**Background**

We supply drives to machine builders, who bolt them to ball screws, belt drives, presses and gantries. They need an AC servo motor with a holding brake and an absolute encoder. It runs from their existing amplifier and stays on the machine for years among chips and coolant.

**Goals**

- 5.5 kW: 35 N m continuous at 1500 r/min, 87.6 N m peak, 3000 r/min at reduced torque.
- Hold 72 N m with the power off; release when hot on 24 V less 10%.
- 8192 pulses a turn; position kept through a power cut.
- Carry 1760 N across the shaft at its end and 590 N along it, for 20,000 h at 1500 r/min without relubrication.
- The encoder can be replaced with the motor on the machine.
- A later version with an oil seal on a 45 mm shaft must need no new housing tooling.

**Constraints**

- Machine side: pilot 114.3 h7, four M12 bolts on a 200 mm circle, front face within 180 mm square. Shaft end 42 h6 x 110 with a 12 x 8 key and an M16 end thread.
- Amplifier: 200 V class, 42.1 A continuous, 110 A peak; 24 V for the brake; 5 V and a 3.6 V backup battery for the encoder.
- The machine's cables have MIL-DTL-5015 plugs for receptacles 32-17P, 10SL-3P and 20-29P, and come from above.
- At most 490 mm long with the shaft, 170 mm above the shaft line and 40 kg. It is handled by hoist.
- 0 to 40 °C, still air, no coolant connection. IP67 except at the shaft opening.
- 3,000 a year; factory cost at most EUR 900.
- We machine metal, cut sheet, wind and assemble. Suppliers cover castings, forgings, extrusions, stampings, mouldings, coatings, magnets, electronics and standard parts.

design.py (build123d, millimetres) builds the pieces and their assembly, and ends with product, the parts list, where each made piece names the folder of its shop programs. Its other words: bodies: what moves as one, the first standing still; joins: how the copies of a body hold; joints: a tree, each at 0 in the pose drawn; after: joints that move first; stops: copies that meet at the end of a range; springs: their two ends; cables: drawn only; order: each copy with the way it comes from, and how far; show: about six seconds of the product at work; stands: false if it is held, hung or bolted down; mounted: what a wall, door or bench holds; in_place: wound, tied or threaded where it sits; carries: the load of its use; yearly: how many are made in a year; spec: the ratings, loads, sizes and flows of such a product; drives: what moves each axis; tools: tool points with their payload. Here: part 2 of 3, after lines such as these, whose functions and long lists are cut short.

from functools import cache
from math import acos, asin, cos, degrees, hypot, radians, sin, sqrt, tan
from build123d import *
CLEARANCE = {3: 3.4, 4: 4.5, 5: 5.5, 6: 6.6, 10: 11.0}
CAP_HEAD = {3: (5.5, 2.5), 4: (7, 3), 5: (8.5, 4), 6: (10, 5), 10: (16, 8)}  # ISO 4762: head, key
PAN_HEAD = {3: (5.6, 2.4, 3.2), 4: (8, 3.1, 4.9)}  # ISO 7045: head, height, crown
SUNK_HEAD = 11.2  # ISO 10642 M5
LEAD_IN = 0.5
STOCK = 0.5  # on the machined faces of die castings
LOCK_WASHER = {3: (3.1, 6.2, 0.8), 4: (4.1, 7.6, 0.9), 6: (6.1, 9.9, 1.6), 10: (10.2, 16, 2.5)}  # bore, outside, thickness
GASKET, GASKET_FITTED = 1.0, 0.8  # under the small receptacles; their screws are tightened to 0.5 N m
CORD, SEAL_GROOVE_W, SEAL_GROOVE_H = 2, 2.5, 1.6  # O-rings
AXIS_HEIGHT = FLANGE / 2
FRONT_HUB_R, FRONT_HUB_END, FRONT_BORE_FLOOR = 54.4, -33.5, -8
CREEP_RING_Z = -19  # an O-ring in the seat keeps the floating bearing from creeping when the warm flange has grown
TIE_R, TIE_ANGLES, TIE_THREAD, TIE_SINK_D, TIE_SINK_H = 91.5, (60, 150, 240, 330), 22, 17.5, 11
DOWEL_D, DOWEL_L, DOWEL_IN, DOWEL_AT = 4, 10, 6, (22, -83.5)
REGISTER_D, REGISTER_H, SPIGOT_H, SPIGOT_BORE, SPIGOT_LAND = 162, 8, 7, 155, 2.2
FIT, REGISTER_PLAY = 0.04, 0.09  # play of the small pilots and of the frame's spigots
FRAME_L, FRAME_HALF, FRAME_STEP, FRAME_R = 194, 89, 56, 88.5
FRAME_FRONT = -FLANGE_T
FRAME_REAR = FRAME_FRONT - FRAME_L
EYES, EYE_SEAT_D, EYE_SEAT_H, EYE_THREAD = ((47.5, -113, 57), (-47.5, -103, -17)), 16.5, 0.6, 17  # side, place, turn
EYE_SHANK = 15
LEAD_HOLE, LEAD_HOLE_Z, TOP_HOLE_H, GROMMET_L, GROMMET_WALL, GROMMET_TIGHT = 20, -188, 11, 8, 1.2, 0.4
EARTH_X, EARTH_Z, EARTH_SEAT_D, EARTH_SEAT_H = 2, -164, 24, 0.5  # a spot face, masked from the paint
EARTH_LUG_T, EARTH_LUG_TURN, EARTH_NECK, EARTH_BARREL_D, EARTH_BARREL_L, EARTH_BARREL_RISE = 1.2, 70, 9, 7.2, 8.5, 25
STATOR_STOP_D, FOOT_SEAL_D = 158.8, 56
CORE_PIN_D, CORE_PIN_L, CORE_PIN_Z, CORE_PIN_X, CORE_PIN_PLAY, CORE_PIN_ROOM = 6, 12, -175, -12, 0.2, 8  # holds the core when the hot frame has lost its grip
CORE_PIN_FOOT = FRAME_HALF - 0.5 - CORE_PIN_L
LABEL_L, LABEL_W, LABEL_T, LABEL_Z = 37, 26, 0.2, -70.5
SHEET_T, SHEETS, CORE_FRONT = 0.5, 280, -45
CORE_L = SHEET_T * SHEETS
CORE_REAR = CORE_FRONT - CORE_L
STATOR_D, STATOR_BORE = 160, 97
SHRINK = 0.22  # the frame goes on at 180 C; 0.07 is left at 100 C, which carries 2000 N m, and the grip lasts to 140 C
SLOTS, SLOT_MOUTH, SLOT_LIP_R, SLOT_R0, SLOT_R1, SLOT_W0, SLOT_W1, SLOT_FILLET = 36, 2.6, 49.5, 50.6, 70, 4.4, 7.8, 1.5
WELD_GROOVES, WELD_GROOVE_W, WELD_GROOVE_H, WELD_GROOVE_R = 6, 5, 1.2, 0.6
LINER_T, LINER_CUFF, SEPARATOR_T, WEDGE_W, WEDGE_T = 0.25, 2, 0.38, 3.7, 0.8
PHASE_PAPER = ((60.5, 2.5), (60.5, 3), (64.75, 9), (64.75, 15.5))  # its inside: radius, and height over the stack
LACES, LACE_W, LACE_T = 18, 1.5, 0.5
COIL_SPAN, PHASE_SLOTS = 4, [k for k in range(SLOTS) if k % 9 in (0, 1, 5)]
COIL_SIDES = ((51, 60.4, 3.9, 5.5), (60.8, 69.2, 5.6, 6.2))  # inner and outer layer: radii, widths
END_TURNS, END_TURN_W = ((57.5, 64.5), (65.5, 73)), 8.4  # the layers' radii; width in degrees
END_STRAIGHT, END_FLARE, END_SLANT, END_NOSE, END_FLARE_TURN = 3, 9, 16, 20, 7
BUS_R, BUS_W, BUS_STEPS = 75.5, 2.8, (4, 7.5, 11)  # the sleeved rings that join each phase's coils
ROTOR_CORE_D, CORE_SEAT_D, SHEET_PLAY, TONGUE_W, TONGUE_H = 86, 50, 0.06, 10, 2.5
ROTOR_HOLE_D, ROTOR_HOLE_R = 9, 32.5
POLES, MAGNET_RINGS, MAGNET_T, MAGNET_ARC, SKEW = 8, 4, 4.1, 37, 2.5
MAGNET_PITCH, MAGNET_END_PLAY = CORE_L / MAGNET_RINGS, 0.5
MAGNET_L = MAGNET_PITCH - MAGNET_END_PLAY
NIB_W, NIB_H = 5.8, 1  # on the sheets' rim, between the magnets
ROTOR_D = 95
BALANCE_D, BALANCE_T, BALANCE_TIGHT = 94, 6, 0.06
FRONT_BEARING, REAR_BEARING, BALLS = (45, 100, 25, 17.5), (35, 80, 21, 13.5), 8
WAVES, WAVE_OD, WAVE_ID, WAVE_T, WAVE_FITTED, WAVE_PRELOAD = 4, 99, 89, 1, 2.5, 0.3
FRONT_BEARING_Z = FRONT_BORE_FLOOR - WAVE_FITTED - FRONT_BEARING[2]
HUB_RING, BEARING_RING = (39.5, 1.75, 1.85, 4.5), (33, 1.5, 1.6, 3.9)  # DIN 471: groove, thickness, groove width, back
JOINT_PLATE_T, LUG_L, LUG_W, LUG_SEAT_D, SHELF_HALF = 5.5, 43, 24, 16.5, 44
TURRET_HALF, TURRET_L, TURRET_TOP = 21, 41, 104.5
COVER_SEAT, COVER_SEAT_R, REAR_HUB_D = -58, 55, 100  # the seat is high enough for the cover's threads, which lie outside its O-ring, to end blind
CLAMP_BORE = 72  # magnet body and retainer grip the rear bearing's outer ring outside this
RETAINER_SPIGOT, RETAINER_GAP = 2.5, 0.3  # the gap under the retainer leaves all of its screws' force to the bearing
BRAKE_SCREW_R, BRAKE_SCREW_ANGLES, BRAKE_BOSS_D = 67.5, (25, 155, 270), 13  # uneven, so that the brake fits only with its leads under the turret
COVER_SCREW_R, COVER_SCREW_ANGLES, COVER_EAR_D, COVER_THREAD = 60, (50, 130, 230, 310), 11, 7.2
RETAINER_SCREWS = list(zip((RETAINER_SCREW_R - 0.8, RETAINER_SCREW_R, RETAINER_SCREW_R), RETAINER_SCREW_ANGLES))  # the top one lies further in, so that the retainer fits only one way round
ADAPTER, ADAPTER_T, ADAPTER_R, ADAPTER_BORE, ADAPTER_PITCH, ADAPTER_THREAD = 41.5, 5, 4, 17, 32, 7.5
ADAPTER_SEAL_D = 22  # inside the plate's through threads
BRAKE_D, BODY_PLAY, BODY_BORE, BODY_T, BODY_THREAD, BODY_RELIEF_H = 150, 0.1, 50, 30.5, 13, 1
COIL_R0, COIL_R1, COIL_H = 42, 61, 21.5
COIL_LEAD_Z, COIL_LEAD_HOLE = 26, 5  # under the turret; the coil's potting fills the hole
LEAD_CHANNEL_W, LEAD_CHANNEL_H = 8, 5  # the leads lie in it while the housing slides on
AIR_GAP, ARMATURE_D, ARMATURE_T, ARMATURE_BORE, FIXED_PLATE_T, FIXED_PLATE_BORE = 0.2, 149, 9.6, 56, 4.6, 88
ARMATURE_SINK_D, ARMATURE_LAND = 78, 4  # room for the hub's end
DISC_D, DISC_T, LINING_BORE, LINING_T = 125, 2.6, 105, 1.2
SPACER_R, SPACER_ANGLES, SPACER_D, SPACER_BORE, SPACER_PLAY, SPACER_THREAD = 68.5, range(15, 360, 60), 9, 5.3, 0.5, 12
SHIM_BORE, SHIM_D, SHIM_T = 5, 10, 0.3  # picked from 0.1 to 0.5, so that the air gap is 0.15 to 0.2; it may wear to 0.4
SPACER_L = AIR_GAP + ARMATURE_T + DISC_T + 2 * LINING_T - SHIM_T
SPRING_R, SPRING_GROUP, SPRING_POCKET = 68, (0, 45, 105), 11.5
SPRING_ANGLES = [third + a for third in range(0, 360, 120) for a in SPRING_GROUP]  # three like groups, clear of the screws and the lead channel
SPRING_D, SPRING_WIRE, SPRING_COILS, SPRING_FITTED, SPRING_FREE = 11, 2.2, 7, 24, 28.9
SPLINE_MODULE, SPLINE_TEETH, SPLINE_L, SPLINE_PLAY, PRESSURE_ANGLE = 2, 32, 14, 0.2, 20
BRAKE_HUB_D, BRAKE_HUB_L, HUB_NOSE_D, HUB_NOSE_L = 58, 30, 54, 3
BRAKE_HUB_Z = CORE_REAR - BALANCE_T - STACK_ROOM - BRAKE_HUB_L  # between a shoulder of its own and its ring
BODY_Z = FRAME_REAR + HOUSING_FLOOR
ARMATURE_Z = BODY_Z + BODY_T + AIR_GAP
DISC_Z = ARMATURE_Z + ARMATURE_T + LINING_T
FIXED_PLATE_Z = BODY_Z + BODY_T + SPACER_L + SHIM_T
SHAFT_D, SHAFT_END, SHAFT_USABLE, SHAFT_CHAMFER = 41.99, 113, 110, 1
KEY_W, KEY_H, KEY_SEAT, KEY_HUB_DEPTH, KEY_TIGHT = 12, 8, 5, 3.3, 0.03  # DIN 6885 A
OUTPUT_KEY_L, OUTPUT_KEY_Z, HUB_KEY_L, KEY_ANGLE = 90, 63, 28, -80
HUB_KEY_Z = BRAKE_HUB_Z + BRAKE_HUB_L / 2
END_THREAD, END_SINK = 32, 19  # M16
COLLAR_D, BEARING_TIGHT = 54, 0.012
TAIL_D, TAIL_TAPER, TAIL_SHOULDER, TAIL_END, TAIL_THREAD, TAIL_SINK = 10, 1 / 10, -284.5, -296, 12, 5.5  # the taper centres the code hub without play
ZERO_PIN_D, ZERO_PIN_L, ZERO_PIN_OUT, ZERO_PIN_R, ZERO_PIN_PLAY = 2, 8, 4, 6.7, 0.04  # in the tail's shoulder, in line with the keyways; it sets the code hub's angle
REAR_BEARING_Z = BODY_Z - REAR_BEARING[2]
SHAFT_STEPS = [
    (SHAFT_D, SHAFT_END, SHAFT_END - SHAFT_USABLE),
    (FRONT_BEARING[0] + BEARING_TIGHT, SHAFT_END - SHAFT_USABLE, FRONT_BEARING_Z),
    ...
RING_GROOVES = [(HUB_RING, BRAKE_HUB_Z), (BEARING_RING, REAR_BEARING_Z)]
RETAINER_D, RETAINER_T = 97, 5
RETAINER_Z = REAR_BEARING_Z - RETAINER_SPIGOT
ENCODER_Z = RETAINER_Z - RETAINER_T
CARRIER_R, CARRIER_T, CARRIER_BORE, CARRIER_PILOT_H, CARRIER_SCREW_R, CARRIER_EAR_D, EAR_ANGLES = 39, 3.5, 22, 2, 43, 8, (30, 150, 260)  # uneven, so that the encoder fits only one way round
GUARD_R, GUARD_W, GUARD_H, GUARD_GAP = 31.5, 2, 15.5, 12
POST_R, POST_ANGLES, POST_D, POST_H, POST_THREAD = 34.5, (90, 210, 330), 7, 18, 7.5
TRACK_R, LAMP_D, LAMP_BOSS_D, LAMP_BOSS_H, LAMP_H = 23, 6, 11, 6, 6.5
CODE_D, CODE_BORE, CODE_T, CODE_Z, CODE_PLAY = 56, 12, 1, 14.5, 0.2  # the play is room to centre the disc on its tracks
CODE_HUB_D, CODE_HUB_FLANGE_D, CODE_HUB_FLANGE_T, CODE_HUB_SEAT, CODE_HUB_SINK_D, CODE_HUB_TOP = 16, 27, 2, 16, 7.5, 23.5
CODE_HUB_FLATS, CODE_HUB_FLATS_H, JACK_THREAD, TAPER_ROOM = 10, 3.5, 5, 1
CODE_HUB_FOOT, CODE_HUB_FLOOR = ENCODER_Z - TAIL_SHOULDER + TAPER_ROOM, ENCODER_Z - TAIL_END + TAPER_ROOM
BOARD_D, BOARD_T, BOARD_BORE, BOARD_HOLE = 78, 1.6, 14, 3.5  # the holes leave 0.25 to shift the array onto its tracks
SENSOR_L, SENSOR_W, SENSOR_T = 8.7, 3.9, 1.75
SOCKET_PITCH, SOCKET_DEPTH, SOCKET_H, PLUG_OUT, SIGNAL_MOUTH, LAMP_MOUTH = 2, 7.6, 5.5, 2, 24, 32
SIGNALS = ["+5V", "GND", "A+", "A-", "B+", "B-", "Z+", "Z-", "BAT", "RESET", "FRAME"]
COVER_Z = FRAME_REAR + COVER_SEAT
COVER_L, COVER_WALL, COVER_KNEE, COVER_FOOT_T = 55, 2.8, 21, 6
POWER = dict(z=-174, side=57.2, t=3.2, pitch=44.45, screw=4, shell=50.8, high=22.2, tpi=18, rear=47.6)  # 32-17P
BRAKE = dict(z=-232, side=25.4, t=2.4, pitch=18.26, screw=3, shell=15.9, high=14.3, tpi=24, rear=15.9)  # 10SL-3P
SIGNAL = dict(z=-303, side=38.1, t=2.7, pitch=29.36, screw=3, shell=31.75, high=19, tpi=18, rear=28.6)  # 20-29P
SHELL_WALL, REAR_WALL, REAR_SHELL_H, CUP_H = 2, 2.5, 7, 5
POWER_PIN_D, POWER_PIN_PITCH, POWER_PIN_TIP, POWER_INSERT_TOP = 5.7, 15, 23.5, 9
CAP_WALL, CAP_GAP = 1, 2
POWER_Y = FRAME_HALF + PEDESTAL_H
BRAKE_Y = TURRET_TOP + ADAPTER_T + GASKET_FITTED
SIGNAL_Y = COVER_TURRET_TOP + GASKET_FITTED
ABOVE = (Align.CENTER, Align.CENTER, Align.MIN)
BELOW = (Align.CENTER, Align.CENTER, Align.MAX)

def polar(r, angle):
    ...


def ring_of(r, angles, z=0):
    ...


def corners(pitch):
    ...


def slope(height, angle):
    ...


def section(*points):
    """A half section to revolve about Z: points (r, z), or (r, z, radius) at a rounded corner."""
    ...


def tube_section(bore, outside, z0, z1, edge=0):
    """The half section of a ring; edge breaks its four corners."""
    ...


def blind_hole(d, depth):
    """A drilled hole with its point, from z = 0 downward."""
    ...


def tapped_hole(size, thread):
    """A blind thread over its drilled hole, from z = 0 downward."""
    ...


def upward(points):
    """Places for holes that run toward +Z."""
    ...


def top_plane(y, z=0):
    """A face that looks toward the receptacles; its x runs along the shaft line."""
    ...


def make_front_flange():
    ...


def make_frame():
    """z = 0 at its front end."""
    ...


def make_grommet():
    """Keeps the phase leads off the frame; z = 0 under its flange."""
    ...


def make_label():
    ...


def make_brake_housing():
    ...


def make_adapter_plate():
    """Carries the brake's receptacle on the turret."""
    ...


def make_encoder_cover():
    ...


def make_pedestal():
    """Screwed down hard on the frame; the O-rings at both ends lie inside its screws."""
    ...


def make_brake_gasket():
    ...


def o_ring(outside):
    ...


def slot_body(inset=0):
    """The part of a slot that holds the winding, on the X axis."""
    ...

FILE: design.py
@cache
def stator_slot():
    m = SLOT_MOUTH / 2
    with BuildSketch() as slot:
        add(slot_body())
        Polygon((STATOR_BORE / 2 - 2, -m), (SLOT_LIP_R, -m), (SLOT_R0, -SLOT_W0 / 2), (SLOT_R0, SLOT_W0 / 2), (SLOT_LIP_R, m), (STATOR_BORE / 2 - 2, m), align=None)
    return slot.sketch


def stator_notches():
    """The grooves in the stack's back, for its welds, and the notch for the core's pin."""
    with BuildSketch() as notches:
        with PolarLocations(STATOR_D / 2, WELD_GROOVES, 180 / SLOTS):
            RectangleRounded(2 * WELD_GROOVE_H, WELD_GROOVE_W, WELD_GROOVE_R)
        with Locations((CORE_PIN_X, CORE_PIN_FOOT - CORE_PIN_PLAY)):
            Rectangle(CORE_PIN_D + CORE_PIN_PLAY, STATOR_D, align=(Align.CENTER, Align.MIN))
    return notches.sketch


def make_stator_sheet():
    with BuildPart() as sheet:
        with BuildSketch():
            Circle((STATOR_D + SHRINK) / 2)
            Circle(STATOR_BORE / 2, mode=Mode.SUBTRACT)
            with PolarLocations(0, SLOTS):
                add(stator_slot(), mode=Mode.SUBTRACT)
            add(stator_notches(), mode=Mode.SUBTRACT)
        extrude(amount=SHEET_T)
    return sheet.part


SLOT_PAPER_HALF = CORE_L / 2 + LINER_CUFF


def make_slot_liner():
    """Aramid paper, open at the slot's mouth."""
    with BuildPart() as liner:
        with BuildSketch():
            add(slot_body())
            add(slot_body(LINER_T), mode=Mode.SUBTRACT)
            with Locations((SLOT_R0, 0)):
                Rectangle(4 * LINER_T, SLOT_W0 - 2 * LINER_T, mode=Mode.SUBTRACT)
        extrude(amount=SLOT_PAPER_HALF, both=True)
    return liner.part


def make_slot_separator():
    """Laid on the outer layer before the inner one goes in."""
    with BuildPart() as separator:
        with BuildSketch():
            with Locations(((COIL_SIDES[0][1] + COIL_SIDES[1][0]) / 2, 0)):
                Rectangle(SEPARATOR_T, SLOT_W1)
            add(slot_body(LINER_T), mode=Mode.INTERSECT)
        extrude(amount=CORE_L / 2 + PHASE_PAPER[0][1], both=True)
    return separator.part


def make_slot_wedge():
    """Pushed in under the teeth's lips; it shuts the slot over the coils."""
    with BuildPart() as wedge:
        with Locations((COIL_SIDES[0][0] - WEDGE_T / 2, 0)):
            Box(WEDGE_T, WEDGE_W, 2 * SLOT_PAPER_HALF)
    return wedge.part


def make_phase_paper():
    """Between the layers of the end turns; z = 0 on the stack. Its flaps between neighbouring coil groups are left out."""
    with BuildPart() as paper:
        revolve(section(*PHASE_PAPER, *[(r + LINER_T, z) for r, z in PHASE_PAPER[::-1]]), Axis.Z)
    return paper.part


def lacing(outside):
    """A stitch round the end turns at every second tooth, and the tape that runs on from one to the next; z = 0 on the stack."""
    r0, r1, slot = END_TURNS[0][0], END_TURNS[1][1], COIL_SIDES[0][0]
    with BuildSketch(Plane.XZ) as stitch:
        Polygon((slot, 1), *outside, (r1 + 0.3, END_SLANT), (r1 - 1.7, END_NOSE), (r0 + 1.5, END_NOSE), (r0 - 0.5, END_SLANT), (r0 - 0.5, END_FLARE), (slot - 0.3, END_STRAIGHT), align=None)
        inside = stitch.face()
        offset(amount=LACE_T, kind=Kind.INTERSECTION)
        add(inside, mode=Mode.SUBTRACT)
    with BuildPart() as tape:
        revolve(tube_section(r0 + r1 - LACE_W, r0 + r1 + LACE_W, END_NOSE, END_NOSE + LACE_T), Axis.Z)
        for k in range(LACES):
            extrude(Rot(Z=180 / SLOTS + k * 360 / LACES) * stitch.sketch, LACE_W / 2, both=True)
    return tape.part


def make_front_lacing():
    return lacing([(COIL_SIDES[1][1] + 1, 1), (END_TURNS[1][1] + 0.3, END_FLARE - 1)])


def make_rear_lacing():
    """It takes in the rings that join the coils."""
    return lacing([(BUS_R + BUS_W / 2 + 0.1, z) for z in (1, BUS_STEPS[-1] + BUS_W / 2 + 0.1)])


def bundle(r0, r1, w0, w1, angle, z):
    """The section of a coil's bundle of wires."""
    with BuildSketch(Plane.XY.offset(z).rotated((0, 0, angle))) as wires:
        Polygon((r0, -w0 / 2), (r1, -w1 / 2), (r1, w1 / 2), (r0, w0 / 2), align=None)
    return wires.sketch


def end_turn(r0, r1, angle, z):
    return bundle(r0, r1, r0 * radians(END_TURN_W), r1 * radians(END_TURN_W), angle, z)


COIL_TURN = COIL_SPAN * 360 / SLOTS


@cache
def lap_coil():
    """11 turns of two 1.15 mm wires, out in the inner layer and back in the outer one; drawn as one bundle."""
    h = CORE_L / 2
    with BuildPart() as coil:
        for side, radii, slot, way in zip(COIL_SIDES, END_TURNS, (0, COIL_TURN), (1, -1)):
            ends = [[bundle(*side, slot, s * (h + END_STRAIGHT)), end_turn(*radii, slot + way * END_FLARE_TURN, s * (h + END_FLARE)), end_turn(*radii, COIL_TURN / 2, s * (h + END_SLANT))] for s in (-1, 1)]
            loft(ends[0][::-1] + ends[1], ruled=True)
        for s in (-1, 1):
            r0, r1 = END_TURNS[0][0], END_TURNS[1][1]
            loft([end_turn(r0, r1, COIL_TURN / 2, s * (h + END_SLANT)), end_turn(r0 + 2, r1 - 2, COIL_TURN / 2, s * (h + END_NOSE))], ruled=True)
    return coil.part


def phase_winding(phase):
    h, slots = BUS_STEPS[phase], [(k + 3 * phase) * 360 / SLOTS for k in PHASE_SLOTS]
    if h < END_FLARE:
        lag = END_FLARE_TURN * (h - END_STRAIGHT) / (END_FLARE - END_STRAIGHT)
    else:
        lag = END_FLARE_TURN + (COIL_TURN / 2 - END_FLARE_TURN) * (h - END_FLARE) / (END_SLANT - END_FLARE)
    z = -CORE_L / 2 - h
    with BuildPart() as winding:
        with Locations(*[Rot(Z=a) for a in slots]):
            add(lap_coil())
        with Locations(*[Rot(Z=a + COIL_TURN - lag) * Pos(BUS_R, 0, z) for a in slots]):
            Box(7, 2.4, 1.4, align=(Align.MAX, Align.CENTER, Align.CENTER))
        revolve(tube_section(2 * BUS_R - BUS_W, 2 * BUS_R + BUS_W, z - BUS_W / 2, z + BUS_W / 2), Axis.Z)
    return winding.part


def make_winding_u():
    return phase_winding(0)


def make_winding_v():
    return phase_winding(1)


def make_winding_w():
    return phase_winding(2)


# ---------------------------------------------------------------- Rotor

def tail_radius(z):
    return (TAIL_D - TAIL_TAPER * (TAIL_SHOULDER - z)) / 2


TAIL = [(tail_radius(TAIL_END) - LEAD_IN, TAIL_END), *[(tail_radius(z), z) for z in (TAIL_END + LEAD_IN, TAIL_SHOULDER)]]


def make_shaft():
    """z = 0 in the mounting face. Its three keyways lie toward +X."""
    with BuildPart() as shaft:
        for k, (d, front, rear) in enumerate(SHAFT_STEPS):
            a = SHAFT_CHAMFER if k == 0 else LEAD_IN if d > SHAFT_STEPS[k - 1][0] else 0
            b = LEAD_IN if k + 1 == len(SHAFT_STEPS) or d > SHAFT_STEPS[k + 1][0] else 0
            nose = [(d / 2 - a, front), (d / 2, front - a)] if a else [(d / 2, front)]
            tail = [(d / 2, rear + b), (d / 2 - b, rear)] if b else [(d / 2, rear)]
            revolve(section((0, front), *nose, *tail, (0, rear)), Axis.Z)
        revolve(section((0, TAIL_END), *TAIL, (0, TAIL_SHOULDER)), Axis.Z)
        for (groove, _, width, _), z in RING_GROOVES:
            revolve(tube_section(groove, COLLAR_D, z - width, z), Axis.Z, mode=Mode.SUBTRACT)
        for floor, z, length, width in KEYWAYS:
            with BuildSketch(Plane((floor, 0, z), x_dir=(0, 0, 1), z_dir=(1, 0, 0))):
                SlotOverall(length, width)
            extrude(amount=KEY_H, mode=Mode.SUBTRACT)
        for place, size, thread, sink in ((Pos(0, 0, SHAFT_END), 16, END_THREAD, END_SINK), (upward([(0, 0, TAIL_END)])[0], 4, TAIL_THREAD, TAIL_SINK)):
            with Locations(place):
                add(tapped_hole(size, thread), mode=Mode.SUBTRACT)
                Cone(0, sink / 2, sink / 2 / tan(radians(30)), align=BELOW, mode=Mode.SUBTRACT)  # centre
        with Locations(*upward([(ZERO_PIN_R, 0, TAIL_SHOULDER)])):
            add(blind_hole(ZERO_PIN_D - 0.01, ZERO_PIN_L - ZERO_PIN_OUT + 0.5), mode=Mode.SUBTRACT)
    return shaft.part


# Floor, middle, length and width of the output key's seat, the sheets' groove and the brake key's seat
GROOVE_END = BRAKE_HUB_Z + BRAKE_HUB_L
KEYWAYS = [
    (SHAFT_D / 2 - KEY_SEAT, OUTPUT_KEY_Z, OUTPUT_KEY_L, KEY_W - KEY_TIGHT),
    (CORE_SEAT_D / 2 - TONGUE_H - 0.2, (CORE_FRONT + GROOVE_END) / 2, CORE_FRONT - GROOVE_END + TONGUE_W, TONGUE_W),
    (SHAFT_D / 2 - KEY_SEAT, HUB_KEY_Z, HUB_KEY_L, KEY_W - KEY_TIGHT),
]


@cache
def rotor_sheet_bore():
    with BuildSketch() as bore:
        Circle((CORE_SEAT_D + SHEET_PLAY) / 2)
        with Locations((CORE_SEAT_D / 2, 0)):
            RectangleRounded(2 * TONGUE_H, TONGUE_W - SHEET_PLAY, 0.5, mode=Mode.SUBTRACT)
    return bore.sketch


def make_rotor_sheet():
    """Its nibs place the magnets. They stand off the tongue's line, so that half the stack, turned over, gives the skew."""
    with BuildPart() as sheet:
        with BuildSketch():
            Circle(ROTOR_CORE_D / 2)
            with PolarLocations(ROTOR_CORE_D / 2, POLES, 180 / POLES + SKEW / 2):
                RectangleRounded(2 * NIB_H, NIB_W, 0.4)
            add(rotor_sheet_bore(), mode=Mode.SUBTRACT)
            with PolarLocations(ROTOR_HOLE_R, POLES):
                Circle(ROTOR_HOLE_D / 2, mode=Mode.SUBTRACT)
        extrude(amount=SHEET_T)
    return sheet.part


def make_balance_plate():
    """Shrunk on; the rear one grips while the press holds the stack tight, wherever that ends. The holes that balance the rotor differ from one to the next and are left out."""
    with BuildPart() as plate:
        with BuildSketch():
            Circle(BALANCE_D / 2)
        extrude(amount=BALANCE_T)
        revolve(section((0, 0), *BALANCE_BORE, (0, BALANCE_T)), Axis.Z, mode=Mode.SUBTRACT)
    return plate.part


BALANCE_BORE = [((CORE_SEAT_D - BALANCE_TIGHT) / 2 + e, z) for e, z in ((0, 0), (0, BALANCE_T - LEAD_IN), (LEAD_IN, BALANCE_T))]


def make_magnet():
    with BuildPart() as magnet:
        revolve(tube_section(ROTOR_CORE_D, ROTOR_CORE_D + 2 * MAGNET_T, 0, MAGNET_L), Axis.Z, MAGNET_ARC)
    return magnet.part


def plain_ring(bore, outside, height, edge=0):
    with BuildPart() as ring:
        revolve(tube_section(bore, outside, 0, height, edge), Axis.Z)
    return ring.part


def make_rotor_band():
    return plain_ring(ROTOR_CORE_D + 2 * MAGNET_T, ROTOR_D, CORE_L)


def bearing_inner(bore, outside, width, ball):
    """The inner ring. Balls and cage, which go round more slowly, are one with it."""
    pitch_r = (bore + outside) / 4
    with BuildPart() as ring:
        revolve(tube_section(bore, 2 * pitch_r - 0.6 * ball, 0, width, 0.8), Axis.Z)
        with Locations((0, 0, width / 2)):
            Torus(pitch_r, ball / 2 - 0.5, mode=Mode.SUBTRACT)
            with PolarLocations(pitch_r, BALLS, 10):
                Sphere(ball / 2)
        revolve(tube_section(2 * pitch_r - 0.35 * ball, 2 * pitch_r + 0.35 * ball, width / 2 - 1, width / 2 + 1), Axis.Z)
    return ring.part


def bearing_outer(bore, outside, width, ball):
    """What stands: the outer ring with both seals."""
    pitch_r = (bore + outside) / 4
    with BuildPart() as ring:
        revolve(tube_section(2 * pitch_r + 0.6 * ball, outside, 0, width, 0.8), Axis.Z)
        with Locations((0, 0, width / 2)):
            Torus(pitch_r, ball / 2 + 0.05, mode=Mode.SUBTRACT)
        for z in (1, width - 2):
            revolve(tube_section(2 * pitch_r - 0.6 * ball + 0.06, outside - 4, z, z + 1), Axis.Z)
    return ring.part


def make_front_bearing_inner():
    return bearing_inner(*FRONT_BEARING)


def make_front_bearing_outer():
    return bearing_outer(*FRONT_BEARING)


def make_rear_bearing_inner():
    return bearing_inner(*REAR_BEARING)


def make_rear_bearing_outer():
    return bearing_outer(*REAR_BEARING)


def make_wave_washer():
    """Free, it is 2.7 higher than its room, and presses with 400 N; drawn only a little higher."""
    rise, steps = (WAVE_FITTED + WAVE_PRELOAD - WAVE_T) / 2, 48
    with BuildPart() as washer:
        for half in (0, 180):
            angles = [half + 360 * k / steps for k in range(steps // 2 + 1)]
            heights = [(WAVE_FITTED - WAVE_T) / 2 + rise * cos(radians(WAVES * a)) for a in angles]
            loft([Rot(Z=a) * tube_section(WAVE_ID, WAVE_OD, z, z + WAVE_T) for a, z in zip(angles, heights)], ruled=True)
    return washer.part


def retaining_ring(groove, thick, _, back):
    with BuildPart() as ring:
        with BuildSketch():
            with Locations((-back / 4, 0)):
                Circle(groove / 2 + 0.75 * back)
            eyes = [(groove / 2 + 0.7 * back, side * 0.9 * back) for side in (1, -1)]
            with Locations(*eyes):
                Circle(0.7 * back)
                Circle(1.25, mode=Mode.SUBTRACT)
            Circle(groove / 2, mode=Mode.SUBTRACT)
            Rectangle(groove, 0.5 * back, align=(Align.MIN, Align.CENTER), mode=Mode.SUBTRACT)
        extrude(amount=-thick)
    return ring.part


def make_hub_ring():
    return retaining_ring(*HUB_RING)


def make_bearing_ring():
    return retaining_ring(*BEARING_RING)


def parallel_key(length):
    with BuildPart() as key:
        with BuildSketch(Plane((0, 0, 0), x_dir=(0, 0, 1), z_dir=(1, 0, 0))):
            SlotOverall(length, KEY_W)
        extrude(amount=KEY_H)
    return key.part


def make_output_key():
    return parallel_key(OUTPUT_KEY_L)


def make_hub_key():
    return parallel_key(HUB_KEY_L)


# ---------------------------------------------------------------- Brake

def make_magnet_body():
    """Its back is the shoulder for the rear bearing's outer ring, so the housing slides off and leaves both on the shaft."""
    with BuildPart() as body:
        revolve(tube_section(BODY_BORE, BRAKE_D - BODY_PLAY, 0, BODY_T, LEAD_IN), Axis.Z)
        Cylinder(CLAMP_BORE / 2, BODY_RELIEF_H, align=ABOVE, mode=Mode.SUBTRACT)
        revolve(tube_section(2 * COIL_R0, 2 * COIL_R1, BODY_T - COIL_H, BODY_T), Axis.Z, mode=Mode.SUBTRACT)
        with Locations(*ring_of(SPRING_R, SPRING_ANGLES, BODY_T)):
            Cylinder(SPRING_POCKET / 2, SPRING_FITTED - AIR_GAP, align=BELOW, mode=Mode.SUBTRACT)
        with Locations(*ring_of(SPACER_R, SPACER_ANGLES, BODY_T)):
            add(tapped_hole(5, SPACER_THREAD), mode=Mode.SUBTRACT)
        with Locations(*upward(ring_of(BRAKE_SCREW_R, BRAKE_SCREW_ANGLES))):
            add(tapped_hole(6, BODY_THREAD), mode=Mode.SUBTRACT)
        with Locations((0, BRAKE_D / 2, 0)):
            Box(LEAD_CHANNEL_W, 2 * LEAD_CHANNEL_H, BODY_T, align=ABOVE, mode=Mode.SUBTRACT)
        with Locations(top_plane(BRAKE_D / 2, COIL_LEAD_Z)):
            Cylinder(COIL_LEAD_HOLE / 2, BRAKE_D / 2 - COIL_R1 + 2, align=BELOW, mode=Mode.SUBTRACT)
    return body.part


def make_brake_coil():
    return plain_ring(2 * COIL_R0 + 0.2, 2 * COIL_R1 - 0.2, COIL_H - 0.2, 0.5)


@cache
def armature_outline():
    with BuildSketch() as outline:
        Circle(ARMATURE_D / 2)
        Circle(ARMATURE_BORE / 2, mode=Mode.SUBTRACT)
        for a in SPACER_ANGLES:
            SlotCenterPoint(polar(SPACER_R + SPACER_D, a), polar(SPACER_R, a), SPACER_D + SPACER_PLAY, mode=Mode.SUBTRACT)
    return outline.sketch


def make_armature():
    with BuildPart() as armature:
        extrude(armature_outline(), ARMATURE_T)
        with Locations((0, 0, ARMATURE_LAND)):
            Cone(ARMATURE_BORE / 2, ARMATURE_SINK_D / 2, ARMATURE_T - ARMATURE_LAND, align=ABOVE, mode=Mode.SUBTRACT)
    return armature.part


def make_fixed_plate():
    with BuildPart() as plate:
        revolve(tube_section(FIXED_PLATE_BORE, BRAKE_D, 0, FIXED_PLATE_T), Axis.Z)
        with Locations(*ring_of(SPACER_R, SPACER_ANGLES, FIXED_PLATE_T)):
            CounterSinkHole(CLEARANCE[5] / 2, SUNK_HEAD / 2, counter_sink_angle=90)
    return plate.part


def make_spacer():
    with BuildPart() as spacer:
        revolve(tube_section(SPACER_BORE, SPACER_D, 0, SPACER_L), Axis.Z)
        chamfer(spacer.faces().sort_by(Axis.Z)[-1].outer_wire().edges(), 0.3)
    return spacer.part


def make_brake_spring():
    return plain_ring(SPRING_D - 2 * SPRING_WIRE, SPRING_D, SPRING_FITTED)


def spline_outline(root, tip, thicker):
    """Involute teeth between two radii; thicker is added to each tooth at the pitch circle."""
    pitch_r = SPLINE_MODULE * SPLINE_TEETH / 2
    base_r = pitch_r * cos(radians(PRESSURE_ANGLE))

    def half_angle(r):
        roll = lambda x: tan(acos(min(base_r / x, 1))) - acos(min(base_r / x, 1))
        return 90 / SPLINE_TEETH + degrees(thicker / 2 / pitch_r + roll(pitch_r) - roll(r))

    radii = (root, (root + tip) / 2, tip)
    with BuildSketch() as teeth:
        with BuildLine():
            for a in (k * 360 / SPLINE_TEETH for k in range(SPLINE_TEETH)):
                up, down = ([polar(r, a + side * half_angle(r)) for r in radii] for side in (-1, 1))
                ThreePointArc(*up)
                ThreePointArc(up[-1], polar(tip, a), down[-1])
                ThreePointArc(*down[::-1])
                Line(down[0], polar(root, a + 360 / SPLINE_TEETH - half_angle(root)))
        make_face()
    return teeth.sketch


SPLINE_ROOT, SPLINE_TIP = SPLINE_MODULE * (SPLINE_TEETH / 2 - 1.25), SPLINE_MODULE * (SPLINE_TEETH / 2 + 1)
HUB_BORE, HUB_KEYWAY_W = round(SHAFT_D) + 0.015, KEY_W + 0.02  # H7, JS9
HUB_BLANK = [(HUB_NOSE_D / 2, 0), (SPLINE_TIP, HUB_NOSE_L), (SPLINE_TIP, SPLINE_L), (BRAKE_HUB_D / 2, SPLINE_L), (BRAKE_HUB_D / 2, BRAKE_HUB_L - LEAD_IN), (BRAKE_HUB_D / 2 - LEAD_IN, BRAKE_HUB_L)]


def make_brake_hub():
    with BuildPart() as hub:
        extrude(spline_outline(SPLINE_ROOT, SPLINE_TIP + 0.2, 0), BRAKE_HUB_L)
        r = HUB_BORE / 2
        revolve(section((r, 0), *HUB_BLANK, (r + LEAD_IN, BRAKE_HUB_L), (r, BRAKE_HUB_L - LEAD_IN)), Axis.Z, mode=Mode.INTERSECT)
        Box(r + KEY_HUB_DEPTH, HUB_KEYWAY_W, BRAKE_HUB_L, align=(Align.MIN, Align.CENTER, Align.MIN), mode=Mode.SUBTRACT)
    return hub.part


def make_brake_disc():
    with BuildPart() as disc:
        Cylinder(DISC_D / 2, DISC_T, align=ABOVE)
        extrude(spline_outline(SPLINE_ROOT + 1, SPLINE_TIP + 0.4, 2 * SPLINE_PLAY), DISC_T, mode=Mode.SUBTRACT)
    return disc.part


def make_lining():
    return plain_ring(LINING_BORE, DISC_D, LINING_T)


# ---------------------------------------------------------------- Encoder

RETAINER_OUTSIDE = [((REAR_BEARING[1] - FIT) / 2 - 0.3, -RETAINER_SPIGOT), ((REAR_BEARING[1] - FIT) / 2, 0.3 - RETAINER_SPIGOT), ((REAR_BEARING[1] - FIT) / 2, 0), (RETAINER_D / 2, 0), (RETAINER_D / 2, RETAINER_T)]


def make_bearing_retainer():
    """Clamps the rear bearing's outer ring, and centres the encoder in its bore."""
    with BuildPart() as retainer:
        r = CLAMP_BORE / 2
        revolve(section((r, -RETAINER_SPIGOT), *RETAINER_OUTSIDE, (r + LEAD_IN, RETAINER_T), (r, RETAINER_T - LEAD_IN)), Axis.Z)
        with Locations(*[polar(*place) for place in RETAINER_SCREWS]):
            Hole(CLEARANCE[4] / 2)
        with Locations(*ring_of(CARRIER_SCREW_R, EAR_ANGLES)):
            Hole(3 / 2)
    return retainer.part


@cache
def encoder_carrier_casting():
    """As it leaves the die, which parts at the seat."""
    seat, pilot_r = -STOCK, CLAMP_BORE / 2 + 0.4
    with BuildPart() as carrier:
        with BuildSketch(Plane.XY.offset(seat)):
            Circle(CARRIER_R)
            for a in EAR_ANGLES:
                SlotCenterPoint(polar(CARRIER_R - 1, a), polar(CARRIER_SCREW_R, a), CARRIER_EAR_D)
        extrude(amount=CARRIER_T - seat, taper=3)
        revolve(section((pilot_r - 3.6, seat), (pilot_r + 0.2, seat), (pilot_r, -CARRIER_PILOT_H), (pilot_r - 3.3, -CARRIER_PILOT_H)), Axis.Z)
        # The dust guard round the disc, open toward the lamp's leads
        w, lean = GUARD_W / 2, slope(GUARD_H - CARRIER_T, 2.7)
        guard = section((GUARD_R - w - lean, CARRIER_T), (GUARD_R + w + lean, CARRIER_T), (GUARD_R + w, GUARD_H), (GUARD_R - w, GUARD_H))
        revolve(guard, Axis.Z)
        with BuildSketch(Plane.XY.offset(CARRIER_T)):
            with Locations((GUARD_R, 0)):
                Rectangle(4 * GUARD_W, GUARD_GAP)
        extrude(amount=GUARD_H, taper=-3, mode=Mode.SUBTRACT)
        with Locations(*ring_of(POST_R, POST_ANGLES, CARRIER_T)):
            Cone(POST_D / 2 + 0.4, POST_D / 2, POST_H + STOCK - CARRIER_T, align=ABOVE)
        with Locations((TRACK_R, 0, CARRIER_T)):
            Cone(LAMP_BOSS_D / 2 + 0.2, LAMP_BOSS_D / 2, LAMP_BOSS_H - CARRIER_T, align=ABOVE)
        with Locations((0, 0, seat)):
            Cone(CARRIER_BORE / 2, CARRIER_BORE / 2 + 0.4, CARRIER_T - seat, align=ABOVE, mode=Mode.SUBTRACT)
    return carrier.part


CARRIER_PILOT = [((CLAMP_BORE - FIT) / 2 - LEAD_IN, -CARRIER_PILOT_H), ((CLAMP_BORE - FIT) / 2, LEAD_IN - CARRIER_PILOT_H), ((CLAMP_BORE - FIT) / 2, 0), (RETAINER_D / 2, 0)]


def make_encoder_carrier():
    with BuildPart() as carrier:
        add(encoder_carrier_casting())
        revolve(section((0, -CARRIER_PILOT_H), *CARRIER_PILOT, (RETAINER_D / 2, POST_H), (0, POST_H)), Axis.Z, mode=Mode.INTERSECT)
        with Locations(*ring_of(CARRIER_SCREW_R, EAR_ANGLES)):
            Hole(CLEARANCE[3] / 2)
        with Locations(*ring_of(POST_R, POST_ANGLES, POST_H)):
            add(tapped_hole(3, POST_THREAD), mode=Mode.SUBTRACT)
        with Locations((TRACK_R, 0)):
            Hole(LAMP_D / 2)
    return carrier.part


CODE_NOSE_R = (CODE_BORE - CODE_PLAY) / 2
CODE_HUB_NOSE = [(CODE_NOSE_R - 0.3, CODE_HUB_TOP), (CODE_NOSE_R, CODE_HUB_TOP - 0.3), (CODE_NOSE_R, CODE_Z), (CODE_HUB_FLANGE_D / 2, CODE_Z)]
CODE_HUB_SLEEVE = [(CODE_HUB_D / 2, CODE_HUB_FOOT), (CODE_HUB_D / 2, CODE_Z - CODE_HUB_FLANGE_T), (CODE_HUB_FLANGE_D / 2, CODE_Z - CODE_HUB_FLANGE_T)]

CODE_HUB_BORE = [(TAIL_D / 2 + 0.4, CODE_HUB_FOOT), *[(tail_radius(ENCODER_Z - z), z) for z in (CODE_HUB_FOOT + LEAD_IN, CODE_HUB_FLOOR)], (JACK_THREAD / 2, CODE_HUB_FLOOR)]


def make_code_hub():
    """Its slot takes the shaft's pin, which sets the encoder's zero. Its flats stand above the board: a spanner holds it there while
    the centre screw draws it onto the taper. The screw passes through a larger thread, by which the hub is jacked off."""
    with BuildPart() as hub:
        revolve(section(*CODE_HUB_BORE[::-1], *CODE_HUB_SLEEVE, *CODE_HUB_NOSE[::-1], (JACK_THREAD / 2, CODE_HUB_TOP)), Axis.Z)
        with Locations((0, 0, CODE_HUB_SEAT)):
            Cylinder(CODE_HUB_SINK_D / 2, CODE_HUB_TOP - CODE_HUB_SEAT, align=ABOVE, mode=Mode.SUBTRACT)
        with Locations(*[(0, side * (CODE_HUB_FLATS / 2 + 1), CODE_HUB_TOP) for side in (1, -1)]):
            Box(CODE_BORE, 2, CODE_HUB_FLATS_H, align=BELOW, mode=Mode.SUBTRACT)
        with Locations((0, 0, CODE_HUB_FOOT)):
            Box(CODE_HUB_D, ZERO_PIN_D + ZERO_PIN_PLAY, ZERO_PIN_OUT - TAPER_ROOM + 0.5, align=(Align.MIN, Align.CENTER, Align.MIN), mode=Mode.SUBTRACT)
    return hub.part


def make_code_disc():
    """Centred on its tracks within 0.003, and set to its angle from the hub's slot, under a microscope, with the hub turning on a taper, before the glue is cured."""
    return plain_ring(CODE_BORE, CODE_D, CODE_T)


def make_lamp():
    """An infrared emitter with its lens; z = 0 on its boss."""
    with BuildPart() as lamp:
        Cylinder(LAMP_D / 2 - 0.02, LAMP_BOSS_H - 1, align=BELOW)
        Cylinder(LAMP_D / 2 + 1, LAMP_H - 2, align=ABOVE)
        Cylinder(LAMP_D / 2 - 0.5, LAMP_H, align=ABOVE)
        fillet(lamp.edges().sort_by(Axis.Z)[-1], 1.8)
    return lamp.part


def make_encoder_board():
    with BuildPart() as board:
        with BuildSketch():
            Circle(BOARD_D / 2)
            Circle(BOARD_BORE / 2, mode=Mode.SUBTRACT)
            with Locations(*[polar(POST_R, a) for a in POST_ANGLES]):
                Circle(BOARD_HOLE / 2, mode=Mode.SUBTRACT)
        extrude(amount=BOARD_T)
    return board.part


def make_sensor():
    with BuildPart() as sensor:
        Box(SENSOR_W, SENSOR_L, SENSOR_T, align=BELOW)
    return sensor.part


def board_socket(poles):
    """JST PH, side entry, with its mouth at x = 0 and a slot for the plug's key."""
    w, lying = (poles + 2) * SOCKET_PITCH, (Align.MAX, Align.CENTER, Align.MIN)
    with BuildPart() as socket:
        Box(SOCKET_DEPTH, w, SOCKET_H, align=lying)
        with Locations((0, 0, 0.6)):
            Box(SOCKET_DEPTH - 2.6, w - 1.2, SOCKET_H - 1.2, align=lying, mode=Mode.SUBTRACT)
            Box(SOCKET_DEPTH - 2.6, 1.6, SOCKET_H, align=lying, mode=Mode.SUBTRACT)
    return socket.part


def board_plug(poles):
    w, lying = (poles + 2) * SOCKET_PITCH, (Align.MAX, Align.CENTER, Align.MIN)
    with BuildPart() as plug:
        with Locations((PLUG_OUT, 0, 0.6)):
            Box(SOCKET_DEPTH - 2.6 + PLUG_OUT, w - 1.2, SOCKET_H - 1.2, align=lying)
            Box(SOCKET_DEPTH - 2.6 + PLUG_OUT, 1.5, SOCKET_H - 0.6, align=lying)
    return plug.part


def make_signal_socket():
    return board_socket(len(SIGNALS))


def make_signal_plug():
    return board_plug(len(SIGNALS))


def make_lamp_socket():
    return board_socket(2)


def make_lamp_plug():
    return board_plug(2)


# ---------------------------------------------------------------- Receptacles and fittings

def receptacle_shell(kind):
    """z = 0 under the flange, the mouth upward."""
    r, top, bore = kind["shell"] / 2, kind["t"] + kind["high"], kind["rear"] / 2 - REAR_WALL
    with BuildPart() as shell:
        with BuildSketch():
            RectangleRounded(kind["side"], kind["side"], (kind["side"] - kind["pitch"]) / 2)
            Circle(r - 1, mode=Mode.SUBTRACT)
            with Locations(*corners(kind["pitch"])):
                Circle(CLEARANCE[kind["screw"]] / 2, mode=Mode.SUBTRACT)
        extrude(amount=kind["t"])
        # The thread for the plug's nut, as rings
        lead = 25.4 / kind["tpi"]
        root, turns = r - lead / 2, int(0.75 * kind["high"] / lead)
        thread = [(x, top - (k - part) * lead) for k in range(turns, 0, -1) for x, part in ((root, 0), (r, 0.4), (r, 0.6))]
        revolve(section((bore, -REAR_SHELL_H), (bore + REAR_WALL, -REAR_SHELL_H), (bore + REAR_WALL, 0), (root, 0), *thread, (root, top),
                        (r - SHELL_WALL, top), (r - SHELL_WALL, kind["t"]), (bore, kind["t"])), Axis.Z)
        with Locations((0, r - SHELL_WALL, kind["t"])):
            Box(kind["shell"] / 18, 2, kind["high"] - 2, align=ABOVE)  # keys the plug
    return shell.part


def make_power_shell():
    return receptacle_shell(POWER)


def make_power_insert():
    with BuildPart() as insert:
        with Locations((0, 0, -REAR_SHELL_H)):
            Cylinder(POWER["rear"] / 2 - REAR_WALL, REAR_SHELL_H + POWER_INSERT_TOP, align=ABOVE)
        with Locations((0, 0, POWER["t"])):
            Cylinder(POWER["shell"] / 2 - SHELL_WALL - 1, POWER_INSERT_TOP - POWER["t"], align=ABOVE)
        with Locations(*corners(POWER_PIN_PITCH)):
            Hole(POWER_PIN_D / 2)
    return insert.part


def make_power_pin():
    with BuildPart() as pin:
        r, cup = POWER_PIN_D / 2, -REAR_SHELL_H
        revolve(section((0, cup - CUP_H), (r + 1, cup - CUP_H), (r + 1, cup), (r, cup), (r, POWER_PIN_TIP, 2), (0, POWER_PIN_TIP)), Axis.Z)
    return pin.part


BRAKE_PINS = [polar(2.6, a) for a in (90, 270, 0)]
SIGNAL_PINS = [polar(8.2, k * 360 / 11) for k in range(11)] + [polar(4, k * 72) for k in range(5)] + [(0, 0)]


def small_insert(kind, pins):
    with BuildPart() as insert:
        with Locations((0, 0, -REAR_SHELL_H)):
            Cylinder(kind["rear"] / 2 - REAR_WALL, REAR_SHELL_H + kind["t"], align=ABOVE)
        with Locations(*[(x, y, -REAR_SHELL_H - CUP_H) for x, y in pins]):
            Cylinder(0.8, REAR_SHELL_H + CUP_H + kind["high"] - 2, align=ABOVE)
    return insert.part


def make_brake_shell():
    return receptacle_shell(BRAKE)


def make_brake_insert():
    return small_insert(BRAKE, BRAKE_PINS)


def make_signal_shell():
    return receptacle_shell(SIGNAL)


def make_signal_insert():
    return small_insert(SIGNAL, SIGNAL_PINS)


def dust_cap(kind, outside):
    """z = 0 on the receptacle's mouth."""
    r, rim = kind["shell"] / 2 - 0.02, CAP_GAP + 1 - kind["high"]
    with BuildPart() as cap:
        revolve(section((0, 0), (r, 0), (r, rim + 1), (r + 0.4, rim), (outside / 2 + 0.3, rim), (outside / 2, CAP_WALL, 0.7), (0, CAP_WALL)), Axis.Z)
    return cap.part


def make_brake_cap():
    return dust_cap(BRAKE, 21.5)


def make_signal_cap():
    return dust_cap(SIGNAL, 35.5)


def make_eyebolt():
    """JIS B 1168 M8; z = 0 under the collar."""
    with BuildPart() as eye:
        revolve(section(*shank(8, EYE_SHANK), (4, 0), (8, 0), (8, 2.5, 1), (5.5, 5.5, 2), (0, 5.5)), Axis.Z)
        with Locations(Location((0, 0, 17), (0, 90, 0))):
            Torus(13.15, 3.15)
    return eye.part


def make_earth_lug():
    """A ring terminal, its barrel bent up toward the receptacle."""
    with BuildPart() as lug:
        with BuildSketch():
            Circle(6)
            Rectangle(EARTH_NECK + 2.5, 5, align=(Align.MAX, Align.CENTER))
            Circle(3.2, mode=Mode.SUBTRACT)
        extrude(amount=EARTH_LUG_T)
        with Locations(Location((-EARTH_NECK, 0, EARTH_BARREL_D / 2), (0, EARTH_BARREL_RISE - 90, 0))):
            Cylinder(EARTH_BARREL_D / 2, EARTH_BARREL_L, align=ABOVE)
    return lug.part


def shank(size, length):
    tip = min(0.12 * size, 0.6)
    return [(0, -length), (size / 2 - tip, -length), (size / 2, tip - length)]


def hex_socket(key, top):
    with BuildSketch(Plane.XY.offset(top)) as socket:
        RegularPolygon(key / 2, 6, major_radius=False)
    return socket.sketch


def cap_screw(size, length):
    head, key = CAP_HEAD[size]
    with BuildPart() as screw:
        revolve(section(*shank(size, length), (size / 2, 0), (head / 2, 0), (head / 2, 0.9 * size), (head / 2 - 0.09 * size, size), (0, size)), Axis.Z)
        extrude(hex_socket(key, size), -0.55 * size, mode=Mode.SUBTRACT)
    return screw.part


def pan_screw(size, length):
    head, height, crown = PAN_HEAD[size]
    with BuildPart() as screw:
        revolve(section(*shank(size, length), (size / 2, 0), (head / 2, 0), (head / 2, 0.45 * height), (crown / 2, height), (0, height)), Axis.Z)
        with BuildSketch(Plane.XY.offset(height)):
            Rectangle(size, size / 5)
            Rectangle(size / 5, size)
        extrude(amount=-0.6 * height, mode=Mode.SUBTRACT)
    return screw.part


def make_plate_screw():
    with BuildPart() as screw:
        revolve(section(*shank(5, 30), (2.5, 2.5 - SUNK_HEAD / 2), (SUNK_HEAD / 2, 0), (0, 0)), Axis.Z)
        extrude(hex_socket(3, 0), -2.2, mode=Mode.SUBTRACT)
    return screw.part


def parallel_pin(d, length):
    with BuildPart() as pin:
        Cylinder(d / 2, length, align=ABOVE)
        chamfer(pin.edges().filter_by(GeomType.CIRCLE), d / 10)
    return pin.part


def make_dowel():
    return parallel_pin(DOWEL_D, DOWEL_L)


def make_core_pin():
    return parallel_pin(CORE_PIN_D, CORE_PIN_L)


def make_zero_pin():
    return parallel_pin(ZERO_PIN_D, ZERO_PIN_L)


# ---------------------------------------------------------------- Assembly

LINE = Plane((0, 0, AXIS_HEIGHT), x_dir=(0, 1, 0), z_dir=(1, 0, 0)).location
ENCODER = LINE * Pos(0, 0, ENCODER_Z) * Rot(Y=180)
BOARD_TOP = POST_H + BOARD_T
SEAL_WASHER_T = 1
EARTH_Y = FRAME_HALF - EARTH_SEAT_H
WASHER_T = {size: washer[2] for size, washer in LOCK_WASHER.items()}


def at(z, angle=0, r=0):
    """On the shaft line, looking toward the shaft's end."""
    return LINE * Rot(Z=angle) * Pos(r, 0, z)


def behind(z, angle=0, r=0):
    return at(z, angle, r) * Rot(Y=180)


def on_top(z, y, x=0):
    return Location((z, x, AXIS_HEIGHT + y))


def in_encoder(z, angle=0, r=0):
    return ENCODER * Rot(Z=angle) * Pos(r, 0, z)


def screws_of(kind, y):
    return [on_top(kind["z"] + u, y + kind["t"], v) for u, v in corners(kind["pitch"])]


def skew(z):
    """The front half of the rotor leads, the rear half lags."""
    return SKEW / 2 if z > CORE_FRONT - CORE_L / 2 else -SKEW / 2


def core_turn(k):
    """The stator sheets at the core's pin have their notch under it; the others stand one weld groove further on and keep the core from sliding."""
    return 0 if abs(CORE_REAR + (k + 0.5) * SHEET_T - CORE_PIN_Z) < CORE_PIN_ROOM / 2 else 360 / WELD_GROOVES


SHEET_MIDDLES = [CORE_FRONT - (k + 0.5) * SHEET_T for k in range(SHEETS)]
MAGNET_MIDDLES = [CORE_FRONT - (k + 0.5) * MAGNET_PITCH for k in range(MAGNET_RINGS)]
SLOT_PLACES = [at(CORE_REAR + CORE_L / 2, k * 360 / SLOTS) for k in range(SLOTS)]
ADAPTER_SCREWS = [on_top(BRAKE["z"] + u, TURRET_TOP + ADAPTER_T, v) for u, v in corners(ADAPTER_PITCH)]

if __name__ == "__main__":
    stator_sheet, rotor_sheet, liner, magnet, balance_plate = make_stator_sheet(), make_rotor_sheet(), make_slot_liner(), make_magnet(), make_balance_plate()
    separator, wedge, phase_paper = make_slot_separator(), make_slot_wedge(), make_phase_paper()
    spring, spacer, lining, eyebolt, dowel, power_pin = make_brake_spring(), make_spacer(), make_lining(), make_eyebolt(), make_dowel(), make_power_pin()
    flange_screw, tie_bolt, brake_screw, plate_screw, m4x12, m3x8 = cap_screw(10, 25), cap_screw(10, 65), cap_screw(6, 20), make_plate_screw(), cap_screw(4, 12), cap_screw(3, 8)
    power_screw, adapter_screw, signal_screw, brake_receptacle_screw = pan_screw(4, 45), pan_screw(3, 12), pan_screw(3, 10), pan_screw(3, 8)
    small_washer, power_washer, earth_washer, tie_washer = (plain_ring(*LOCK_WASHER[size]) for size in (3, 4, 6, 10))
    seal_washer, shim, frame_seal = plain_ring(6.2, 10, SEAL_WASHER_T), plain_ring(SHIM_BORE, SHIM_D, SHIM_T), o_ring(REGISTER_D)
    seal_z, sunk = SPIGOT_LAND + SEAL_GROOVE_W / 2, (GASKET - GASKET_FITTED) / 2
    assembly = Compound(children=[
        at(FRAME_FRONT) * make_frame(),  # Frame-1
        at(0) * make_front_flange(),  # Front flange-1
        at(FRAME_REAR) * make_brake_housing(),  # Brake housing-1
        behind(COVER_Z) * make_encoder_cover(),  # Encoder cover-1
        *[at(-TIE_SINK_H, a, TIE_R) * flange_screw for a in TIE_ANGLES],  # Flange screw
        *[behind(FRAME_REAR - LUG_L, a, TIE_R) * tie_washer for a in TIE_ANGLES],  # Tie washer
        *[behind(FRAME_REAR - LUG_L - WASHER_T[10], a, TIE_R) * tie_bolt for a in TIE_ANGLES],  # Tie bolt
        *[behind(COVER_Z - COVER_FOOT_T, a, COVER_SCREW_R) * m4x12 for a in COVER_SCREW_ANGLES],  # Cover screw
        *[at(z) * Pos(*DOWEL_AT) * dowel for z in (FRAME_FRONT - DOWEL_IN, FRAME_REAR + DOWEL_IN - DOWEL_L)],  # Dowel
        on_top(CORE_PIN_Z, CORE_PIN_FOOT, CORE_PIN_X) * make_core_pin(),  # Core pin-1
        *[at(z) * frame_seal for z in (FRAME_FRONT - seal_z, FRAME_REAR + seal_z)],  # Frame O-ring
        at(COVER_Z - seal_z) * o_ring(REAR_HUB_D),  # Cover O-ring-1
        *[on_top(z, FRAME_HALF - EYE_SEAT_H, x) * Rot(Z=turn) * eyebolt for x, z, turn in EYES],  # Eyebolt
        on_top(LABEL_Z, FRAME_HALF) * make_label(),  # Label-1
        *[at(CORE_REAR + k * SHEET_T, core_turn(k)) * stator_sheet for k in range(SHEETS)],  # Stator sheet
        *[place * liner for place in SLOT_PLACES],  # Slot liner
        *[place * separator for place in SLOT_PLACES],  # Slot separator
        *[place * wedge for place in SLOT_PLACES],  # Slot wedge
        *[place * phase_paper for place in (at(CORE_FRONT), behind(CORE_REAR))],  # Phase paper
        at(CORE_FRONT) * make_front_lacing(),  # Front lacing-1
        behind(CORE_REAR) * make_rear_lacing(),  # Rear lacing-1
        at(CORE_REAR + CORE_L / 2) * make_winding_u(),  # Winding U-1
        at(CORE_REAR + CORE_L / 2) * make_winding_v(),  # Winding V-1
        at(CORE_REAR + CORE_L / 2) * make_winding_w(),  # Winding W-1
        at(0, KEY_ANGLE) * make_shaft(),  # Shaft-1
        at(TAIL_SHOULDER - ZERO_PIN_OUT, KEY_ANGLE, ZERO_PIN_R) * make_zero_pin(),  # Zero pin-1
        at(OUTPUT_KEY_Z, KEY_ANGLE, SHAFT_D / 2 - KEY_SEAT) * make_output_key(),  # Output key-1
        *[at(z) * balance_plate for z in (CORE_FRONT, CORE_REAR - BALANCE_T)],  # Balance plate
        *[at(z, KEY_ANGLE) * Rot(X=0 if skew(z) > 0 else 180) * Pos(0, 0, -SHEET_T / 2) * rotor_sheet for z in SHEET_MIDDLES],  # Rotor sheet
        *[at(z - MAGNET_L / 2, KEY_ANGLE + p * 360 / POLES - MAGNET_ARC / 2 + skew(z)) * magnet for z in MAGNET_MIDDLES for p in range(POLES)],  # Magnet
        at(CORE_REAR) * make_rotor_band(),  # Rotor band-1
        at(FRONT_BEARING_Z) * make_front_bearing_inner(),  # Front bearing inner-1
        at(FRONT_BEARING_Z) * make_front_bearing_outer(),  # Front bearing outer-1
        at(FRONT_BORE_FLOOR - WAVE_FITTED) * make_wave_washer(),  # Wave washer-1
        at(CREEP_RING_Z) * o_ring(FRONT_BEARING[1] + 2 * CORD),  # Bearing O-ring-1
        at(REAR_BEARING_Z) * make_rear_bearing_inner(),  # Rear bearing inner-1
        at(REAR_BEARING_Z) * make_rear_bearing_outer(),  # Rear bearing outer-1
        at(REAR_BEARING_Z) * make_bearing_ring(),  # Bearing ring-1
        behind(RETAINER_Z) * make_bearing_retainer(),  # Bearing retainer-1
        *[in_encoder(0, a, r) * m4x12 for r, a in RETAINER_SCREWS],  # Retainer screw
        at(HUB_KEY_Z, KEY_ANGLE, SHAFT_D / 2 - KEY_SEAT) * make_hub_key(),  # Hub key-1
        at(BRAKE_HUB_Z, KEY_ANGLE) * make_brake_hub(),  # Brake hub-1
        at(BRAKE_HUB_Z) * make_hub_ring(),  # Hub ring-1
        at(BODY_Z) * make_magnet_body(),  # Magnet body-1
        at(BODY_Z + BODY_T - COIL_H) * make_brake_coil(),  # Brake coil-1
        *[at(ARMATURE_Z - SPRING_FITTED, a, SPRING_R) * spring for a in SPRING_ANGLES],  # Brake spring
        *[at(BODY_Z + BODY_T, a, SPACER_R) * spacer for a in SPACER_ANGLES],  # Spacer
        *[at(FIXED_PLATE_Z - SHIM_T, a, SPACER_R) * shim for a in SPACER_ANGLES],  # Shim
        at(ARMATURE_Z) * make_armature(),  # Armature-1
        at(DISC_Z, KEY_ANGLE) * make_brake_disc(),  # Brake disc-1
        *[at(z) * lining for z in (DISC_Z - LINING_T, DISC_Z + DISC_T)],  # Lining
        at(FIXED_PLATE_Z) * make_fixed_plate(),  # Fixed plate-1
        *[at(FIXED_PLATE_Z + FIXED_PLATE_T, a, SPACER_R) * plate_screw for a in SPACER_ANGLES],  # Plate screw
        *[behind(COVER_Z, a, BRAKE_SCREW_R) * seal_washer for a in BRAKE_SCREW_ANGLES],  # Sealing washer
        *[behind(COVER_Z - SEAL_WASHER_T, a, BRAKE_SCREW_R) * brake_screw for a in BRAKE_SCREW_ANGLES],  # Brake screw
        in_encoder(0) * make_encoder_carrier(),  # Encoder carrier-1
        *[in_encoder(CARRIER_T, a, CARRIER_SCREW_R) * m3x8 for a in EAR_ANGLES],  # Carrier screw
        in_encoder(LAMP_BOSS_H, 0, TRACK_R) * make_lamp(),  # Lamp-1
        in_encoder(0, 180 - KEY_ANGLE) * make_code_hub(),  # Code hub-1
        in_encoder(CODE_Z) * make_code_disc(),  # Code disc-1
        in_encoder(CODE_HUB_SEAT) * cap_screw(4, 16),  # Centre screw-1
        in_encoder(POST_H) * make_encoder_board(),  # Encoder board-1
        in_encoder(POST_H, 0, TRACK_R) * make_sensor(),  # Photo array-1
        in_encoder(BOARD_TOP, 270, SIGNAL_MOUTH) * make_signal_socket(),  # Signal socket-1
        in_encoder(BOARD_TOP, 270, SIGNAL_MOUTH) * make_signal_plug(),  # Signal plug-1
        in_encoder(BOARD_TOP, 0, LAMP_MOUTH) * make_lamp_socket(),  # Lamp socket-1
        in_encoder(BOARD_TOP, 0, LAMP_MOUTH) * make_lamp_plug(),  # Lamp plug-1
        *[in_encoder(BOARD_TOP, a, POST_R) * m3x8 for a in POST_ANGLES],  # Board screw
        on_top(EARTH_Z, EARTH_Y, EARTH_X) * Rot(Z=EARTH_LUG_TURN) * make_earth_lug(),  # Earth lug-1
        on_top(EARTH_Z, EARTH_Y + EARTH_LUG_T, EARTH_X) * earth_washer,  # Earth washer-1
        on_top(EARTH_Z, EARTH_Y + EARTH_LUG_T + WASHER_T[6], EARTH_X) * cap_screw(6, 10),  # Earth screw-1
        on_top(LEAD_HOLE_Z, FRAME_HALF) * make_grommet(),  # Grommet-1
        on_top(POWER["z"], FRAME_HALF - SEAL_GROOVE_H / 2) * o_ring(FOOT_SEAL_D),  # Pedestal O-ring-1
        on_top(POWER["z"], FRAME_HALF) * make_pedestal(),  # Pedestal-1
        on_top(POWER["z"], POWER_Y - SEAL_GROOVE_H / 2) * o_ring(round(POWER["rear"]) + 2 * CORD),  # Power O-ring-1
        on_top(POWER["z"], POWER_Y) * make_power_shell(),  # Power receptacle-1
        on_top(POWER["z"], POWER_Y) * make_power_insert(),  # Power insert-1
        *[on_top(POWER["z"] + u, POWER_Y, v) * power_pin for u, v in corners(POWER_PIN_PITCH)],  # Power pin
        *[place * power_washer for place in screws_of(POWER, POWER_Y)],  # Power washer
        *[place * power_screw for place in screws_of(POWER, POWER_Y + WASHER_T[4])],  # Power screw
        on_top(BRAKE["z"], TURRET_TOP - SEAL_GROOVE_H / 2) * o_ring(ADAPTER_SEAL_D),  # Adapter O-ring-1
        on_top(BRAKE["z"], TURRET_TOP) * make_adapter_plate(),  # Adapter plate-1
        *[place * small_washer for place in (*screws_of(SIGNAL, SIGNAL_Y), *screws_of(BRAKE, BRAKE_Y), *ADAPTER_SCREWS)],  # Small washer
        *[place * Pos(0, 0, WASHER_T[3]) * adapter_screw for place in ADAPTER_SCREWS],  # Adapter screw
        on_top(BRAKE["z"], TURRET_TOP + ADAPTER_T - sunk) * make_brake_gasket(),  # Brake gasket-1
        on_top(BRAKE["z"], BRAKE_Y) * make_brake_shell(),  # Brake receptacle-1
